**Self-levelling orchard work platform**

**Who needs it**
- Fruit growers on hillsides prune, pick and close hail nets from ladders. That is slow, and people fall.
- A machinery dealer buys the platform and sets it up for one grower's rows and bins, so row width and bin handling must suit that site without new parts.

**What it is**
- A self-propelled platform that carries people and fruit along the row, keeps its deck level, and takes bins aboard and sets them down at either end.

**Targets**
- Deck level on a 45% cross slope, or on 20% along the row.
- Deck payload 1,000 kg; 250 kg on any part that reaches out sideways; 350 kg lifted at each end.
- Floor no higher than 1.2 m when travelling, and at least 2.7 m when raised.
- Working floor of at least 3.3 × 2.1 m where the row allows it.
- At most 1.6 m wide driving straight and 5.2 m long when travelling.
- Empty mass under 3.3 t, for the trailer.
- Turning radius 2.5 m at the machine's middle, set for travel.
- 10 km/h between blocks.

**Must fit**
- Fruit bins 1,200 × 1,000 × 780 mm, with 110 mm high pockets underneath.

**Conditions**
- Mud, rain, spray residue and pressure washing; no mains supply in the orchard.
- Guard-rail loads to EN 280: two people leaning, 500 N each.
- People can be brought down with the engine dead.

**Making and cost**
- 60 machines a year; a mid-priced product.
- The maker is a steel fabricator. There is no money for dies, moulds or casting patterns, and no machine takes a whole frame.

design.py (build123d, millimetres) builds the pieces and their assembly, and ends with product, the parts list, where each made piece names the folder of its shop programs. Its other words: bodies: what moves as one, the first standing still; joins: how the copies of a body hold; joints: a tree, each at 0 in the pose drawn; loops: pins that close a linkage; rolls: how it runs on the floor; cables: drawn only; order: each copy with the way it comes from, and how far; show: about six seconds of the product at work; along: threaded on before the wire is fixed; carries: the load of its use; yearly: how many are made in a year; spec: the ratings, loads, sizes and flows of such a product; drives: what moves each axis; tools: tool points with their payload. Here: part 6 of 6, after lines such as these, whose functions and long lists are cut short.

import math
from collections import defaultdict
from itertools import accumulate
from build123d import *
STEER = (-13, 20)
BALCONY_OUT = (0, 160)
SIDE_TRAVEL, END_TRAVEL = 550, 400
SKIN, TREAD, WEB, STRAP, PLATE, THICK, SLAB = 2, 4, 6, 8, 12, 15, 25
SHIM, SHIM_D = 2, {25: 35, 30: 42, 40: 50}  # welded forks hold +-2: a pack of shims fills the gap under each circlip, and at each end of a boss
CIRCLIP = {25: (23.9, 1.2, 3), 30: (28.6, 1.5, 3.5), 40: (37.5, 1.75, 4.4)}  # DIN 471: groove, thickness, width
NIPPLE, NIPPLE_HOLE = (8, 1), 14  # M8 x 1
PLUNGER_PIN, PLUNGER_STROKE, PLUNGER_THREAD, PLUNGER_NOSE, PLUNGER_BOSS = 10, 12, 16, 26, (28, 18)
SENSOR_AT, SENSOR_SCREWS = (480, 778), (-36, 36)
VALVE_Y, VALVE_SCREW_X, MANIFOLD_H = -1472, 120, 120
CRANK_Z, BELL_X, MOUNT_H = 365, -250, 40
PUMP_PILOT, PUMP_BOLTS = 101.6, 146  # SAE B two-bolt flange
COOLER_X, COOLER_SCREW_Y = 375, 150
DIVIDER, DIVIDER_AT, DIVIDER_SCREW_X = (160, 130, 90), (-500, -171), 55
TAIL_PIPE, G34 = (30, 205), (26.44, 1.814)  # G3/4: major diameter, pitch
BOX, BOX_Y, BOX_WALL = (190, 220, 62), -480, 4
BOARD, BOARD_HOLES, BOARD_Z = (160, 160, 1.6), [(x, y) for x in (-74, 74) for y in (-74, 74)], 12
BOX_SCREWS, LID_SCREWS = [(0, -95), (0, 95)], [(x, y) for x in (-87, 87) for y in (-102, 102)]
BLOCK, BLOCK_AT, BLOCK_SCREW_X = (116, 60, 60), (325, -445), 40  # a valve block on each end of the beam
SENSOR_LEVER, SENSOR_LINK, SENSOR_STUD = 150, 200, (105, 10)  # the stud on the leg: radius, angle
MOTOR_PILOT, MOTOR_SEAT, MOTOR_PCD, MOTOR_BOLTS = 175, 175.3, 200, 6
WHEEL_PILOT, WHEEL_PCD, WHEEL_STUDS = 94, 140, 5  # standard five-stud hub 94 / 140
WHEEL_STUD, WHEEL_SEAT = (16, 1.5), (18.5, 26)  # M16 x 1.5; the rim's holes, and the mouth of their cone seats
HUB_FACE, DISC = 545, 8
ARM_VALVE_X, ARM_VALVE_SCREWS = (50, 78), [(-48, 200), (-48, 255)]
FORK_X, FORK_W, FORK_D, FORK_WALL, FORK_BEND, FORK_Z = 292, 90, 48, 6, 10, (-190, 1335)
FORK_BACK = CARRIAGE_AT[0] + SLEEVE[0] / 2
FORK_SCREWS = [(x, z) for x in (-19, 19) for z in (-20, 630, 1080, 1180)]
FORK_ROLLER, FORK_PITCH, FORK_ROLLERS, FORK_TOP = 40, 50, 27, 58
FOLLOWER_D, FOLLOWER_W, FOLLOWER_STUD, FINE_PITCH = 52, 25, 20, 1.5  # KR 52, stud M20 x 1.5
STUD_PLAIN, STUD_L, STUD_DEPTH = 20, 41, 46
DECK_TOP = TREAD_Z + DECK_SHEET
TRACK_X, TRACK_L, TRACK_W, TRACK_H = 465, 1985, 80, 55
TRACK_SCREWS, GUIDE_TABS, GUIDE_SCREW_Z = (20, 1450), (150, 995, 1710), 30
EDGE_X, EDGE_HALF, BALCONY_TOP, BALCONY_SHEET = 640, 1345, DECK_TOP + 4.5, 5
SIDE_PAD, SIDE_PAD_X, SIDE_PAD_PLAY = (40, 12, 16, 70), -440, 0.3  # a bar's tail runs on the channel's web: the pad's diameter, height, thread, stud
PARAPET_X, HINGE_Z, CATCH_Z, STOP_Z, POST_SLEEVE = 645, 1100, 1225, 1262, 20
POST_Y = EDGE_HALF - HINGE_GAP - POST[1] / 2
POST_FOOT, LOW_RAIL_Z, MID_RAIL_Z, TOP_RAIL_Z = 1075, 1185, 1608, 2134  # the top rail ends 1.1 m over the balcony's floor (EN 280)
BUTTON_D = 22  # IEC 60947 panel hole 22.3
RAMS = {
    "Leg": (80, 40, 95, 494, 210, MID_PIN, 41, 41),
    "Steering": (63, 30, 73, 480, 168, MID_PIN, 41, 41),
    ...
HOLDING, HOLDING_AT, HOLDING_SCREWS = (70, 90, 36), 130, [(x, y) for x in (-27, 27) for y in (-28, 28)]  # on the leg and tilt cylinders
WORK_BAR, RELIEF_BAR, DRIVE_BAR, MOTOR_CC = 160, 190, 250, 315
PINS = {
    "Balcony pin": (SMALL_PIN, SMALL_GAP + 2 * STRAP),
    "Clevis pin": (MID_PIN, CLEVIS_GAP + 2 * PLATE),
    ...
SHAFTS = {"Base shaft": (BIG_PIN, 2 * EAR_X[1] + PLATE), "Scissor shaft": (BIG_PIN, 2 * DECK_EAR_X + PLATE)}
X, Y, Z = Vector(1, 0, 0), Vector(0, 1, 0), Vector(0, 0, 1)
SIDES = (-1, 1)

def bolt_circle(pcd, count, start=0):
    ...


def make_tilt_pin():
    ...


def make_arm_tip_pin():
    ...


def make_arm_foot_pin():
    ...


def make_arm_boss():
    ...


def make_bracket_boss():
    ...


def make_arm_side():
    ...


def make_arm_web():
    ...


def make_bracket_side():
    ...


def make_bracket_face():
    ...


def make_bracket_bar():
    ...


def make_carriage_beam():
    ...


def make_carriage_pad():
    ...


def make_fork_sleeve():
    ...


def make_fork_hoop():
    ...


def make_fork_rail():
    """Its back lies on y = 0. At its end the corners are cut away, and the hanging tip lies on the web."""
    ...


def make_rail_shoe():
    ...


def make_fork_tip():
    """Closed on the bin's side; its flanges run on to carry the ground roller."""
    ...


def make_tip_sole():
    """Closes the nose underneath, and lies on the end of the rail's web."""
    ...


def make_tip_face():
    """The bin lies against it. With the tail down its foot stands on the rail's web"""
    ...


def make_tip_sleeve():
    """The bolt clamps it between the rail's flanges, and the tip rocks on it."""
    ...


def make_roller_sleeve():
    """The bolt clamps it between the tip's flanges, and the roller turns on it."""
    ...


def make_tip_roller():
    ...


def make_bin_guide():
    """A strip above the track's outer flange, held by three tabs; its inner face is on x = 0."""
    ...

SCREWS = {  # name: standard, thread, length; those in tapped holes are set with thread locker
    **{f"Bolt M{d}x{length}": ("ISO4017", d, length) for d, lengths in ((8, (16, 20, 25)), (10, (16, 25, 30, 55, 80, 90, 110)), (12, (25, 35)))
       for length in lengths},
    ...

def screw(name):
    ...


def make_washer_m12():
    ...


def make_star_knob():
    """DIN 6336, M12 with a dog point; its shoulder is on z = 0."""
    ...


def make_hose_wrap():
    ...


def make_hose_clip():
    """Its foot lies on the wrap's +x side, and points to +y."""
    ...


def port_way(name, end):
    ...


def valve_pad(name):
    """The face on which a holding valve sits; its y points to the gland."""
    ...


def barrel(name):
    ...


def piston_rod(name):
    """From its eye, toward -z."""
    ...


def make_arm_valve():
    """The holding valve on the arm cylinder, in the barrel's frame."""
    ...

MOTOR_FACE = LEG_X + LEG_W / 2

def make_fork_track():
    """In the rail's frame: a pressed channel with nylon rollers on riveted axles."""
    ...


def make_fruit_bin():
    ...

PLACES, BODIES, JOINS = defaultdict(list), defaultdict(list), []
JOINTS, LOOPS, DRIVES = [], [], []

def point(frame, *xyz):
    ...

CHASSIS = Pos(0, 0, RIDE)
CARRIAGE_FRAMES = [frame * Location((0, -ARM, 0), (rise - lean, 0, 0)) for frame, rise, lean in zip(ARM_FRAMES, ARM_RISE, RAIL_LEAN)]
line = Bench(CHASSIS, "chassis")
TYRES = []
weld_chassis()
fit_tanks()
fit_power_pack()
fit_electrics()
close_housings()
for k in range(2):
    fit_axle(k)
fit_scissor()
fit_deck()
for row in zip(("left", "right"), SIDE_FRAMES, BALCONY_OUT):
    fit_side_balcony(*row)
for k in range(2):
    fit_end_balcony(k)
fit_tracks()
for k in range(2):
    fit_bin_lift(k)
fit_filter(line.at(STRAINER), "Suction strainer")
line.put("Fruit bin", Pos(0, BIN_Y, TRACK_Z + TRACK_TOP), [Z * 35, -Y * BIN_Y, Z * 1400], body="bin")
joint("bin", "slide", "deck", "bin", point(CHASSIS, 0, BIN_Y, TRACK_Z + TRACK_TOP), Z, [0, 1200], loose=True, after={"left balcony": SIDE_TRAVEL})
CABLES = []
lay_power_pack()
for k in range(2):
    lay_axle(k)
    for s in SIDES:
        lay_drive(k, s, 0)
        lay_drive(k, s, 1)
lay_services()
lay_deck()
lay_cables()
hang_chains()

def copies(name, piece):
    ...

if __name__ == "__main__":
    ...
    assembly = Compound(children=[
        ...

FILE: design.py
        *copies("Bin guide", make_bin_guide()),  # Bin guide
        *copies("Arm boss", make_arm_boss()),  # Arm boss
        *copies("Arm side", make_arm_side()),  # Arm side
        *copies("Arm web", make_arm_web()),  # Arm web
        *copies("Hose wrap", make_hose_wrap()),  # Hose wrap
        *copies("Hose clip", make_hose_clip()),  # Hose clip
        *copies("Arm foot pin", make_arm_foot_pin()),  # Arm foot pin
        *copies("Arm barrel", barrel("Arm")),  # Arm barrel
        *copies("Arm rod", piston_rod("Arm")),  # Arm rod
        *copies("Arm tip pin", make_arm_tip_pin()),  # Arm tip pin
        *copies("Arm valve", make_arm_valve()),  # Arm valve
        *copies("Bracket boss", make_bracket_boss()),  # Bracket boss
        *copies("Bracket side", make_bracket_side()),  # Bracket side
        *copies("Bracket face", make_bracket_face()),  # Bracket face
        *copies("Bracket bar", make_bracket_bar()),  # Bracket bar
        *copies("Tilt barrel", barrel("Tilt")),  # Tilt barrel
        *copies("Tilt rod", piston_rod("Tilt")),  # Tilt rod
        *copies("Tilt pin", make_tilt_pin()),  # Tilt pin
        *copies("Carriage beam", make_carriage_beam()),  # Carriage beam
        *copies("Carriage pad", make_carriage_pad()),  # Carriage pad
        *copies("Fork rail", make_fork_rail()),  # Fork rail
        *copies("Fork sleeve", make_fork_sleeve()),  # Fork sleeve
        *copies("Fork hoop", make_fork_hoop()),  # Fork hoop
        *copies("Fork tip", make_fork_tip()),  # Fork tip
        *copies("Tip sole", make_tip_sole()),  # Tip sole
        *copies("Tip face", make_tip_face()),  # Tip face
        *copies("Tip sleeve", make_tip_sleeve()),  # Tip sleeve
        *copies("Bolt M10x110", screw("Bolt M10x110")),  # Bolt M10x110
        *copies("Roller sleeve", make_roller_sleeve()),  # Roller sleeve
        *copies("Tip roller", make_tip_roller()),  # Tip roller
        *copies("Bolt M10x90", screw("Bolt M10x90")),  # Bolt M10x90
        *copies("Fork track", make_fork_track()),  # Fork track
        *copies("Rail shoe", make_rail_shoe()),  # Rail shoe
        *copies("Button screw M8x12", screw("Button screw M8x12")),  # Button screw M8x12
        *copies("Star knob", make_star_knob()),  # Star knob
        *copies("Washer M12", make_washer_m12()),  # Washer M12
        *copies("Cap screw M12x25", screw("Cap screw M12x25")),  # Cap screw M12x25
        *copies("Fruit bin", make_fruit_bin()),  # Fruit bin
    ])

GREY, DARK, SLATE, RED, YELLOW, ZINC, BLACK = "#b4b8bb paint", "#686d70 paint", "#3d423f paint", "#8c1a20 paint", "#e2c21c paint", "zinc steel", "#17181a paint"
S355, S235, SHEET, PIN_STEEL = "structural steel S355", "mild steel S235", "steel DC01", "alloy steel 42CrMo4"
MADE = [  # material, finish, pieces
    (S355, DARK, "Belly pan, Front bulkhead, Rear bulkhead, Battery shelf, Guard, Strainer guard, Front spine, Rear spine, Kingpin, Thrust disc, King cap"),
    (S355, DARK, "Base rail, Rail web, Cross tube, Thrust tube, Valve shelf, Runway, Lift foot, Foot plate, Anchor plate, Rest pad"),
    (S355, GREY, "Front plate, Base ear, Sensor bracket, Clevis lug, Small lug, Clamp pad, Pin stop"),
    (SHEET, DARK, "Pump panel, Cooler panel, Housing lid, Battery strap, Tank tray, Tank hood, Tank baffle"),
    (S355, DARK, "Tank socket, Filter flange"),
    (S235, DARK, "Hose cradle"),
    (S355, GREY, "Axle top, Axle cheek, Axle beam, Axle bottom, Axle hub, Axle tail, Torque tube, Steering post, Hitch"),
    (S355, GREY, "Leg lug, Arm lug, Foot spacer, Arm gusset, Lashing tab"),
    (S355, GREY, "Leg boss, Leg side, Leg face, Leg back, Leg lever, Motor ring, Motor flange, Leg cover, Sensor stud"),
    (S355, SLATE, "Inner arm, Outer arm, Arm cap, Centre tube, Base tube, Top tube, Centre boss, Roller boss, Lift horn, Scissor bridge, Scissor tie"),
    (S355, SLATE, "Deck tube, Deck beam, Deck side, Deck ear, Deck channel, Valve plate, Slide bar, End slide, Edge web, Shaft collar"),
    (S355, GREY, "Corner plate, Track bearer, Track pedestal, Parapet bracket, Parapet stop, Plunger boss, Fascia, Sill, Fascia cap"),
    (S355, GREY, "Track pad, Ladder plate, Ladder lug, Ladder stile, Ladder rung"),
    (S235, GREY, "Deck floor, Balcony floor, End floor"),  # quartz grit is strewn into the paint
    (S355, YELLOW, "Balcony edge"),
    (S235, RED, "Low rail, Hinge sleeve, Catch sleeve, Mid rail, End bar, Gate post, Gate stile, Gate bar, Gate strap, Gate stop"),
    (S235, RED, "End rail, End post, Crush tube, Chain eye, Console side, Bin guide, Mirrored guide"),
    (SHEET, RED, "Toe board, Console desk"),
    (S355, RED, "Tall post, Short post, Slant post, Top rail, Corner post, Fork rail, Rail shoe, Fork tip, Tip sole, Tip face, Service prop"),
    (S355, GREY, "Arm boss, Arm side, Arm web, Bracket boss, Bracket side, Bracket face, Bracket bar, Carriage beam, Carriage pad, Fork sleeve"),
    (S235, GREY, "Fork hoop"),
    (S235, SLATE, "Hose saddle"),
    (S235, ZINC, "Roller sleeve, Tip sleeve"),
    (PIN_STEEL, ZINC, ", ".join([*PINS, *SHAFTS])),
    ("acetal (POM)", "white plastic", "Guide shoe, Tip roller, Slide liner"),
    ("acetal (POM)", "black plastic", "Bar guide"),
    ("PC", "clear", "Shield"),
    ("FR4", "green plastic", "Controller board"),
]


def thread(d, start, end, pitch=None, male=False):
    return {"male": male, "d": d, "pitch": pitch or {3: 0.5, 4: 0.7, 6: 1, 8: 1.25, 10: 1.5, 12: 1.75, 16: 2}[d], "from": start, "to": end}


def taps(d, points, way, depth, **more):
    return [thread(d, Vector(p), Vector(p) + way * depth, **more) for p in points]


def bought(name, finish, grams, material="steel", threads=(), **more):
    return {"bought": name, "finish": finish, "material": material, "grams": grams, **({"threads": list(threads)} if threads else {}), **more}


def ram_pieces(kind):
    bore, rod, _, _, stroke = RAMS[kind][:5]
    sensor = ", with position sensor"
    extras = {"Lift": sensor + " and holding valve with a pressure sensor and a cable release", "Leg": "", "Side": ""}.get(kind, sensor)
    name = f"double-acting hydraulic cylinder {bore}/{rod} x {stroke}, 250 bar, eyes with self-lubricating bushes{extras}"
    pad = {}
    if kind == "Arm":
        pad["threads"] = taps(6, [(ARM_VALVE_X[0], y, z) for y, z in ARM_VALVE_SCREWS], -X, 12)
    elif kind in ("Leg", "Tilt"):
        pad["threads"] = taps(6, [valve_pad(kind).from_local_coords(spot) for spot in HOLDING_SCREWS], -port_way(kind, 0), 12)
    return {f"{kind} barrel": {"bought": name, "finish": BLACK, "material": "steel", **pad},
            f"{kind} rod": {"bought": name, "finish": "chrome", "material": "steel"}}


def motor_pieces(kind, extras, grams):
    name = f"hydraulic radial piston wheel motor {MOTOR_CC} cm3, 350 bar, with taper roller bearings, {extras}"
    studs = taps(WHEEL_STUD[0], [(x, y, HUB_FACE - MOTOR_FACE) for x, y in bolt_circle(WHEEL_PCD, WHEEL_STUDS)], Z, 28, pitch=WHEEL_STUD[1], male=True)
    return {f"{kind} case": bought(name, "#2c2e30 paint", grams, "cast iron", taps(12, bolt_circle(MOTOR_PCD, MOTOR_BOLTS), -Z, 22)),
            f"{kind} hub": bought(name, "blackened steel", 7000, threads=studs)}


PLUNGER = "index plunger with chamfered pin 10 x 12, M16 x 1.5, with rest position"
LATCH = "weld-on spring latch, bevelled bolt 32 x 14, stroke 24, with rest position"
SPRING_HINGE = "weld-on spring hinge 16 x 90, self-closing, with a stop at 90 degrees"
ANGLE_SENSOR = f"rotary angle sensor with {SENSOR_LEVER} mm lever, IP69K, 12 V"
G34_STUD = [thread(G34[0], (0, 0, 0), (0, 0, -18), G34[1], True)]
NECK = [thread(BUTTON_D, (0, 0, 0), (0, 0, -16), 1.5, True)]
WHEEL, ENCLOSURE = "wheel 26x12.00-12 on rim 10.50 x 12", "die-cast enclosure 220 x 190 x 68, IP66, with eight glands and a clear lid"
BOUGHT = {
    **{name: {"bought": f"{standard} {'' if standard == 'TAPPING' else 'M'}{d}x{length}", "finish": ZINC} for name, (standard, d, length) in SCREWS.items()},
    **{f"Lock nut M{d}": {"bought": f"ISO7040 M{d}"} for d in (8, 10)},
    "Lock nut M20": bought("lock nut DIN 985 M20 x 1.5", ZINC, 65, threads=[thread(FOLLOWER_STUD, (0, 0, 0), (0, 0, 20), FINE_PITCH)]),
    "Lock nut M16": bought("lock nut DIN 985 M16 x 1.5", ZINC, 33, threads=[thread(SIDE_PAD[2], (0, 0, 0), (0, 0, 16), FINE_PITCH)]),
    "Side pad": bought("levelling foot M16 x 1.5 x 70 with 40 mm nylon base and hexagon socket", ZINC, 130,
                       threads=[thread(SIDE_PAD[2], (0, 0, -SIDE_PAD[1]), (0, 0, -SIDE_PAD[1] - SIDE_PAD[3]), FINE_PITCH, True)]),
    "Hinge screw": bought("shoulder screw ISO 7379 16 x 12, M12", ZINC, 70, threads=[thread(12, (0, 0, 0), (0, 0, -18), male=True)]),
    "Plunger body": bought(PLUNGER, ZINC, 45, threads=[thread(PLUNGER_THREAD, (0, 0, 0), (0, 0, -PLUNGER_NOSE), FINE_PITCH, True)]),
    "Plunger pin": bought(PLUNGER, "black plastic", 30),
    "Latch body": bought(LATCH, RED, 180),
    "Latch bolt": bought(LATCH, ZINC, 190),
    "Hinge foot": bought(SPRING_HINGE, RED, 110),
    "Hinge head": bought(SPRING_HINGE, RED, 100),
    "Buffer": bought("rubber buffer for square tube 30 x 2", "black rubber", 25, "rubber EPDM"),
    "Post cap": bought("ribbed plug for square tube 35 x 4", "black plastic", 12, "LDPE"),
    "Glide strip": bought("self-adhesive nylon wear strip 30 x 3", "white plastic", 7, "PA6"),
    "Spring pin": bought("spring pin ISO 8752 6 x 50", "blackened steel", 7, "spring steel"),
    "Bay grommet": bought("edge grommet for a 90 x 96 opening in 6 mm plate", "black rubber", 18, "rubber NBR"),
    "Leg grommet": bought("edge grommet for a 58 x 66 opening in 4 mm plate", "black rubber", 11, "rubber NBR"),
    "Hose wrap": bought("spiral hose guard 34 x 28", "black plastic", 70, "HDPE"),
    "Hose clip": bought("P-clip 34 mm", "black plastic", 10, "PA6"),
    "Battery pad": bought("self-adhesive rubber strip 40 x 4", "black rubber", 50, "rubber EPDM"),
    "Wheel nut": bought("wheel nut M16 x 1.5 with 90 degree cone", ZINC, 45, threads=[thread(WHEEL_STUD[0], (0, 0, -3), (0, 0, 16), WHEEL_STUD[1])]),
    **{f"Washer M{d}": {"bought": f"ISO7089 M{d}"} for d in (8, 12)},
    **{f"Shim pack {d}": bought(f"pack of shims DIN 988 {d} x {SHIM_D[d]}, 0 to 4 thick", "steel", {25: 7, 30: 10, 40: 11}[d]) for d in SHIM_D},
    "King shims": bought("pack of shims DIN 988 90 x 110, 0 to 6 thick", "steel", 74),
    "Hinge shims": bought("pack of shims DIN 988 16 x 22, 1 to 5 thick", "steel", 4),
    "Grease nipple": bought("grease nipple DIN 71412 M8 x 1, long", ZINC, 20, threads=[thread(NIPPLE[0], (0, 0, 0), (0, 0, -8), NIPPLE[1], True)]),
    **{f"Circlip {d}": bought(f"circlip DIN 471 {d} x {CIRCLIP[d][1]}", "blackened steel", {25: 2, 30: 3.5, 40: 6}[d], "spring steel", flexible=True)
       for d in CIRCLIP},
    **{name: piece for kind in RAMS for name, piece in ram_pieces(kind).items()},
    "Bush": bought("self-lubricating flanged bronze bush 40 E7 x 46 x 40, graphite plugs", "bronze", 140, "phosphor bronze"),
    "King bush": bought("self-lubricating flanged bronze bush 90 E7 x 100 x 65, graphite plugs", "bronze", 1000, "phosphor bronze"),
    "Spacer": bought("steel spacer 8.4 x 12 x 6", ZINC, 3),
    "Prop spacer": bought("steel spacer 10.5 x 14 x 55", ZINC, 29),
    "Cam follower": bought("cam follower KR 52 PP", "steel", 460, threads=[thread(FOLLOWER_STUD, (0, 0, -STUD_PLAIN), (0, 0, -STUD_L), FINE_PITCH, True)]),
    "Star knob": bought("star knob DIN 6336 63, M12 x 36 with dog point", "black plastic", 110, "PA6", [thread(12, (0, 0, 0), (0, 0, 30), male=True)]),
    "Entry chain": bought("chain DIN 763, 5 mm, with snap hook", ZINC, 540),
    **motor_pieces("Motor", "cassette seal, speed sensor and spring-applied brake of 2000 Nm", 27000),
    **motor_pieces("Brake motor", "cassette seal and spring-applied brake of 2000 Nm", 27000),
    "Rim": bought(WHEEL, "#dcdee0 paint", 11000),
    "Tyre": bought(WHEEL, "black rubber", 17000, "rubber NR"),
    "Engine": bought("diesel engine, 3 cylinders, 1028 cm3, 19.5 kW at 3600 rpm, with 12 V 45 A alternator, starter, air cleaner and silencer",
                     "#4a5560 paint", 98000, "cast iron", taps(12, [(BELL_X, s * PUMP_BOLTS / 2, 0) for s in SIDES], X, 26)),
    "Engine mount": bought("anti-vibration mount 60 x 40, M10 both ends", "black rubber", 260, "rubber NR",
                           taps(10, [(0, 0, 0)], Z, 16) + taps(10, [(0, 0, MOUNT_H)], -Z, 16)),
    "Pump stack": bought("variable piston pump 21 cm3, SAE B, with coupling and gear pumps 8 and 4 cm3 on one inlet", "#2c2e30 paint", 27000, "cast iron"),
    "Cooler": bought("water radiator and oil cooler with cowl, 20 kW", BLACK, 14000, "aluminium", taps(10, [(0, s * COOLER_SCREW_Y, 0) for s in SIDES], Z, 14)),
    "Flow divider": bought("four-way flow divider with bypass, and valves for range, differential lock and brake, 12 V", ZINC, 13000,
                           threads=taps(10, [(s * DIVIDER_SCREW_X, 0, 0) for s in SIDES], Z, 14)),
    "Fuel tank": bought("fuel tank 20 L with cap, pick-up pipe and steel sleeves in its feet", "black plastic", 2600, "HDPE"),
    "Return filter": bought("tank-top return filter with breather, 80 L/min", BLACK, 1100, "aluminium"),
    "Suction strainer": bought("flanged suction strainer 100 L/min, with elbow for 32 mm hose", ZINC, 900),
    "Sight glass": bought("oil level sight glass G3/4", "brass", 70, "brass", G34_STUD),
    "Tank plug": bought("magnetic drain plug G3/4", ZINC, 120, threads=G34_STUD),
    "Hand pump": bought("hand pump 25 cm3 with telescopic lever, check valve and relief 190 bar", "#2c2e30 paint", 3800),
    "Lowering handle": bought("emergency lowering cable with T-handle, 2 m pull-out cord and M22 neck", "#d01818 plastic", 320, "PA6", NECK),
    "Drain block": bought("drain manifold G3/4 with dip tube", ZINC, 550, threads=G34_STUD),
    "Valve bank": bought("bank of 5 size 6 proportional valves with compensators, pilot checks and CAN drivers, 12 V 2.5 A each, relief 190 bar",
                         "blackened steel", 27000,
                         threads=taps(10, [(s * VALVE_SCREW_X, 0, 0) for s in SIDES], Z, 14)),
    "Valve block": bought("block of 2 proportional cartridge valves, 4 coils 12 V 1.2 A, with compensators and CAN driver", "blackened steel", 3600,
                          threads=taps(8, [(s * BLOCK_SCREW_X, 0, 0) for s in SIDES], Z, 14)),
    "Balcony block": bought("block of 4 proportional cartridge valves, 8 coils 12 V 1.2 A, with pilot checks and CAN driver; reduced to 25 bar and relieved "
                            "at 30, on the side cylinders' push ports to 10 and at 12",
                            "blackened steel", 5600, threads=taps(8, [(s * BLOCK_SCREW_X, 0, 0) for s in SIDES], Z, 14)),
    "Holding valve": bought("flanged double load-holding valve G3/8 with pressure sensor", "#141a2a paint", 1700),
    "Tee block": bought("junction block with two tees G1/4", ZINC, 600),
    "Arm valve": bought("flanged double load-holding valve G1/4", "brass", 900),
    "Battery": bought("starter battery 12 V 74 Ah with isolator and fuse box", "black plastic", 18000, "PP"),
    "Controller case": bought(ENCLOSURE, "aluminium", 1150, "aluminium",
                              taps(4, [(x, y, BOX[2]) for x, y in LID_SCREWS], -Z, 16) + taps(3, [(x, y, BOARD_Z) for x, y in BOARD_HOLES], -Z, 9)),
    "Controller lid": bought(ENCLOSURE + ", its lid", "clear", 300, "PC"),
    "Tilt sensor": bought("two-axis inclinometer, CAN, 12 V", "black plastic", 140, "PA6"),
    "Row sensor": bought("ultrasonic row sensor, 12 V, with brass inserts", "#3fb4b8 plastic", 380, "PA6",
                         taps(6, [(x, 0, z) for x in SENSOR_SCREWS for z in SENSOR_SCREWS], Y, 14)),
    "Leg sensor": bought(ANGLE_SENSOR, "#8c1a20 plastic", 120, "PA6"),
    "Sensor lever": bought(ANGLE_SENSOR, "blackened steel", 130, threads=taps(6, [(SENSOR_LEVER, 0, 0)], -Z, WEB)),
    "Sensor link": bought(f"link rod M6 with two plain-bearing eyes 8 mm, {SENSOR_LINK} between centres", "blackened steel", 75),
    "Link screw": bought("shoulder screw ISO 7379 8 x 10, M6", ZINC, 11, threads=[thread(6, (0, 0, 0), (0, 0, -11), male=True)]),
    "Stop button": bought("emergency stop button 22 mm, two break contacts", "#d01818 plastic", 60, "PA6", NECK),
    "Selector": bought("selector switch 22 mm", "black plastic", 40, "PA6", NECK),
    "Key switch": bought("key switch 22 mm, three positions (off, deck, ground), key out at off, two contacts 12 V 10 A", "black plastic", 55, "PA6", NECK),
    "Joystick": bought("two-axis Hall joystick with dead man's trigger", "black rubber", 420, "PA6", NECK),
    "Display": bought("4.3 inch CAN display with keys and encoder, 12 V 5 W", "#26282c plastic", 450, "ABS", NECK),
    "Panel nut": bought("panel nut M22 x 1.5", "black plastic", 4, "PA6", [thread(BUTTON_D, (0, 0, 0), (0, 0, 6), 1.5)]),
    "Console socket": bought("heavy-duty 10-pole socket with plug, IP65, on an M12 stud", "aluminium", 260, "aluminium",
                             [thread(12, (0, 0, 0), (0, 0, -10), male=True)]),
    "Lid latch": bought("screw latch M12 with paddle", "black plastic", 45, "PA6", [thread(12, (0, 0, 0), (0, 0, -18), male=True)]),
    "Fork track": bought("roller track 76 mm, 27 nylon rollers, every third braked, 1370 long", "#e4e4e0 plastic", 6350,
                         threads=taps(8, [(x, FORK_WALL, z) for x, z in FORK_SCREWS], Y, 9)),
    "Deck track": bought("pallet roller track 80 mm, 30 rollers, 1985 long", "#d4d6d6 paint", 16000,
                         threads=[t for s in SIDES for t in taps(6, [(s * TRACK_W / 2, y, GUIDE_SCREW_Z) for y in GUIDE_TABS], -X * s, 6)]),
    "Fruit bin": bought("vented fruit bin 1200 x 1000 x 780", "#b4c078 plastic", 38000, "HDPE", prop=True),
}

product = {
    "name": "Self-levelling orchard platform",
    "yearly": 60,
    "pieces": {**{name: {"folder": name.lower().replace(" ", "_"), "material": material, "finish": finish} for material, finish, names in MADE
                  for name in names.split(", ")},
               **{name: piece for name, piece in BOUGHT.items() if name in PLACES}},
    "bodies": dict(BODIES),
    "joins": JOINS,
    # The controller keeps the links apart by their sensors: a bin lift is lowered, rails flat, before the deck rises or that end's balcony opens;
    # an arm and its rails stop short of the deck and the console; rails under a bin stay 3 degrees tip down, so that it lies against the tips' raised tails.
    # It weighs the deck by the lift cylinder's pressure and position, and stops the lift at 120 % of the payload, or out of level.
    # It allows the fast range only with the deck on its rests and the legs in the road position, and holds the pump to 2 km/h once the deck rises.
    # The deck pauses for 3 s on its way down, before the scissor closes on a hand.
    # The ground controls draw the right balcony in before they lower the deck; the lowering handle pulls out on its cord, from under the balcony.
    "joints": JOINTS,
    "loops": LOOPS,
    "drives": DRIVES,
    "rolls": {"along": [0, -1, 0], "wheels": TYRES},
    # Supply: the 12 V 74 Ah battery and the 45 A alternator. 25 mm2 to the starter (250 A); 2 x 3.3 mm2 to the controller (J1, 23 A a contact),
    #   fused 20 A at the battery. Each cable has a gland of its own.
    # +12V rail, fuse F2, 3 A, through the key switch (J2, pins 7 and 8): processor (5 V), display (0.4 A), sensors, the stop relays' coils,
    #   fuel solenoid (0.8 A), glow and start relays (0.15 A each). With the key off both rails are dead, the engine stops and nothing draws.
    # VALVES rail, fuse F1, 15 A, through relays K1 and K2 in series; the controller keeps its sum under 14 A. Each branch has a fuse and 1 mm2 cores:
    #   F3, 7.5 A, engine loom (J3): switches Q1 to Q8 drive pump control (2 x 1.2 A), range, lock and brake release (1 A each), fuel, glow and start;
    #       oil switch and water sender come back.
    #   F4, 10 A, on two contacts and cores, valve bank (J5, CAN; 2.5 A a coil): steering, lift, unloading; their sensors, and the row sensors.
    #   F5 and F6, 7.5 A, front and rear bus (J6, J4, CAN; 1.2 A a coil): each axle's left block (leg, arm) and right block (leg, tilt),
    #       which read the angle, pressure and speed sensors of their leg and the position sensor of their cylinder.
    #   F7, 5 A, deck bus (J7, CAN), along the scissor: the balconies' block (1.2 A a coil), and the console with its stop button.
    # Ground (J2): stop button and key switch; the key's second contact and the selectors of deck and right balcony share a resistor ladder.
    # Tilt (J8, CAN): inclinometer.
    # Stop buttons, on the console and the right housing: two channels, each through both buttons to one relay's coil.
    #   The processor reads both coils and both contacts, drops each relay singly at every start, and stays off if one has stuck.
    #   Without VALVES every valve shuts, the pump swings to neutral and all four brakes close.
    # Oil: the piston pump drives the four wheel motors in a closed loop at 250 bar. They run in parallel, free to differ in a turn,
    #   until the lock valve shuts the flow divider's bypass. The motors' cases and the pump's drain straight into the tank.
    #   The gear pumps charge that loop and feed the valve bank at 160 bar, whose return passes cooler and filter; they draw at 0.9 m/s.
    #   Each valve block takes pressure and return from the bank. Legs, lift, arms and tilts are held by valves on their barrels.
    "cables": CABLES,
    "order": line.steps,
    "tools": [{"on": "Deck floor-1", "at": point(CHASSIS, 0, 0, DECK_TOP), "payload_kg": 1000}]
             + [{"on": f"Carriage beam-{k + 1}", "at": point(frame, 0, FORK_BACK + FORK_TOP, 700), "payload_kg": 350} for k, frame in enumerate(CARRIAGE_FRAMES)],
    "show": [
        {"move": {"roll": 300, "front steering": -STEER[0], "rear steering": -STEER[1], "front left leg": -45}, "seconds": 0.7},
        {"move": {"roll": 500, "front left leg": 0, "front tilt": 30, "rear tilt": 33}, "seconds": 0.45},
        {"move": {"roll": 700, "front right leg": -45, "front tilt": 61, "rear tilt": 66}, "seconds": 0.45},
        {"move": {"roll": 900, "front right leg": 0, "front tilt": 92, "rear tilt": 98}, "seconds": 0.45},
        {"move": {"roll": 1100, "rear left leg": -45, "front arm": -20, "front tilt": 74, "rear arm": -17, "rear tilt": 81}, "seconds": 0.45},
        {"move": {"roll": 1300, "rear left leg": 0, "front arm": -40, "front tilt": 57, "rear arm": -35, "rear tilt": 63}, "seconds": 0.45},
        {"move": {"roll": 1500, "rear right leg": -45, "front arm": -60, "front tilt": 39, "rear arm": -52, "rear tilt": 46}, "seconds": 0.45},
        {"move": {"roll": 1700, "rear right leg": 0, "front arm": -80, "front tilt": 22, "rear arm": -69, "rear tilt": 29}, "seconds": 0.45},
        {"move": {"lift": 42}, "seconds": 1.4},
        {"move": {"left balcony": SIDE_TRAVEL, "right balcony": SIDE_TRAVEL - BALCONY_OUT[1], "front balcony": END_TRAVEL, "rear balcony": END_TRAVEL},
         "seconds": 1},
    ],
    "carries": [{"on": ["Deck floor-1", "Deck floor-2"], "newtons": 10000}],
    "spec": {
        "grams": 2900000,
        "volts": 12,
        "loads": [  # a balcony's rating, and a guard rail's to EN 280: two people lean on it beside a post
            {"on": "Balcony edge-2", "newtons": 2500, "way": -Z, "at": point(CHASSIS, EDGE_X + BALCONY_OUT[1], 0, BALCONY_TOP)},
            {"on": "Top rail-1", "newtons": 1000, "way": -X, "at": point(CHASSIS, -PARAPET_X, 250 - POST_Y, TOP_RAIL_Z)},
        ],
    },
}
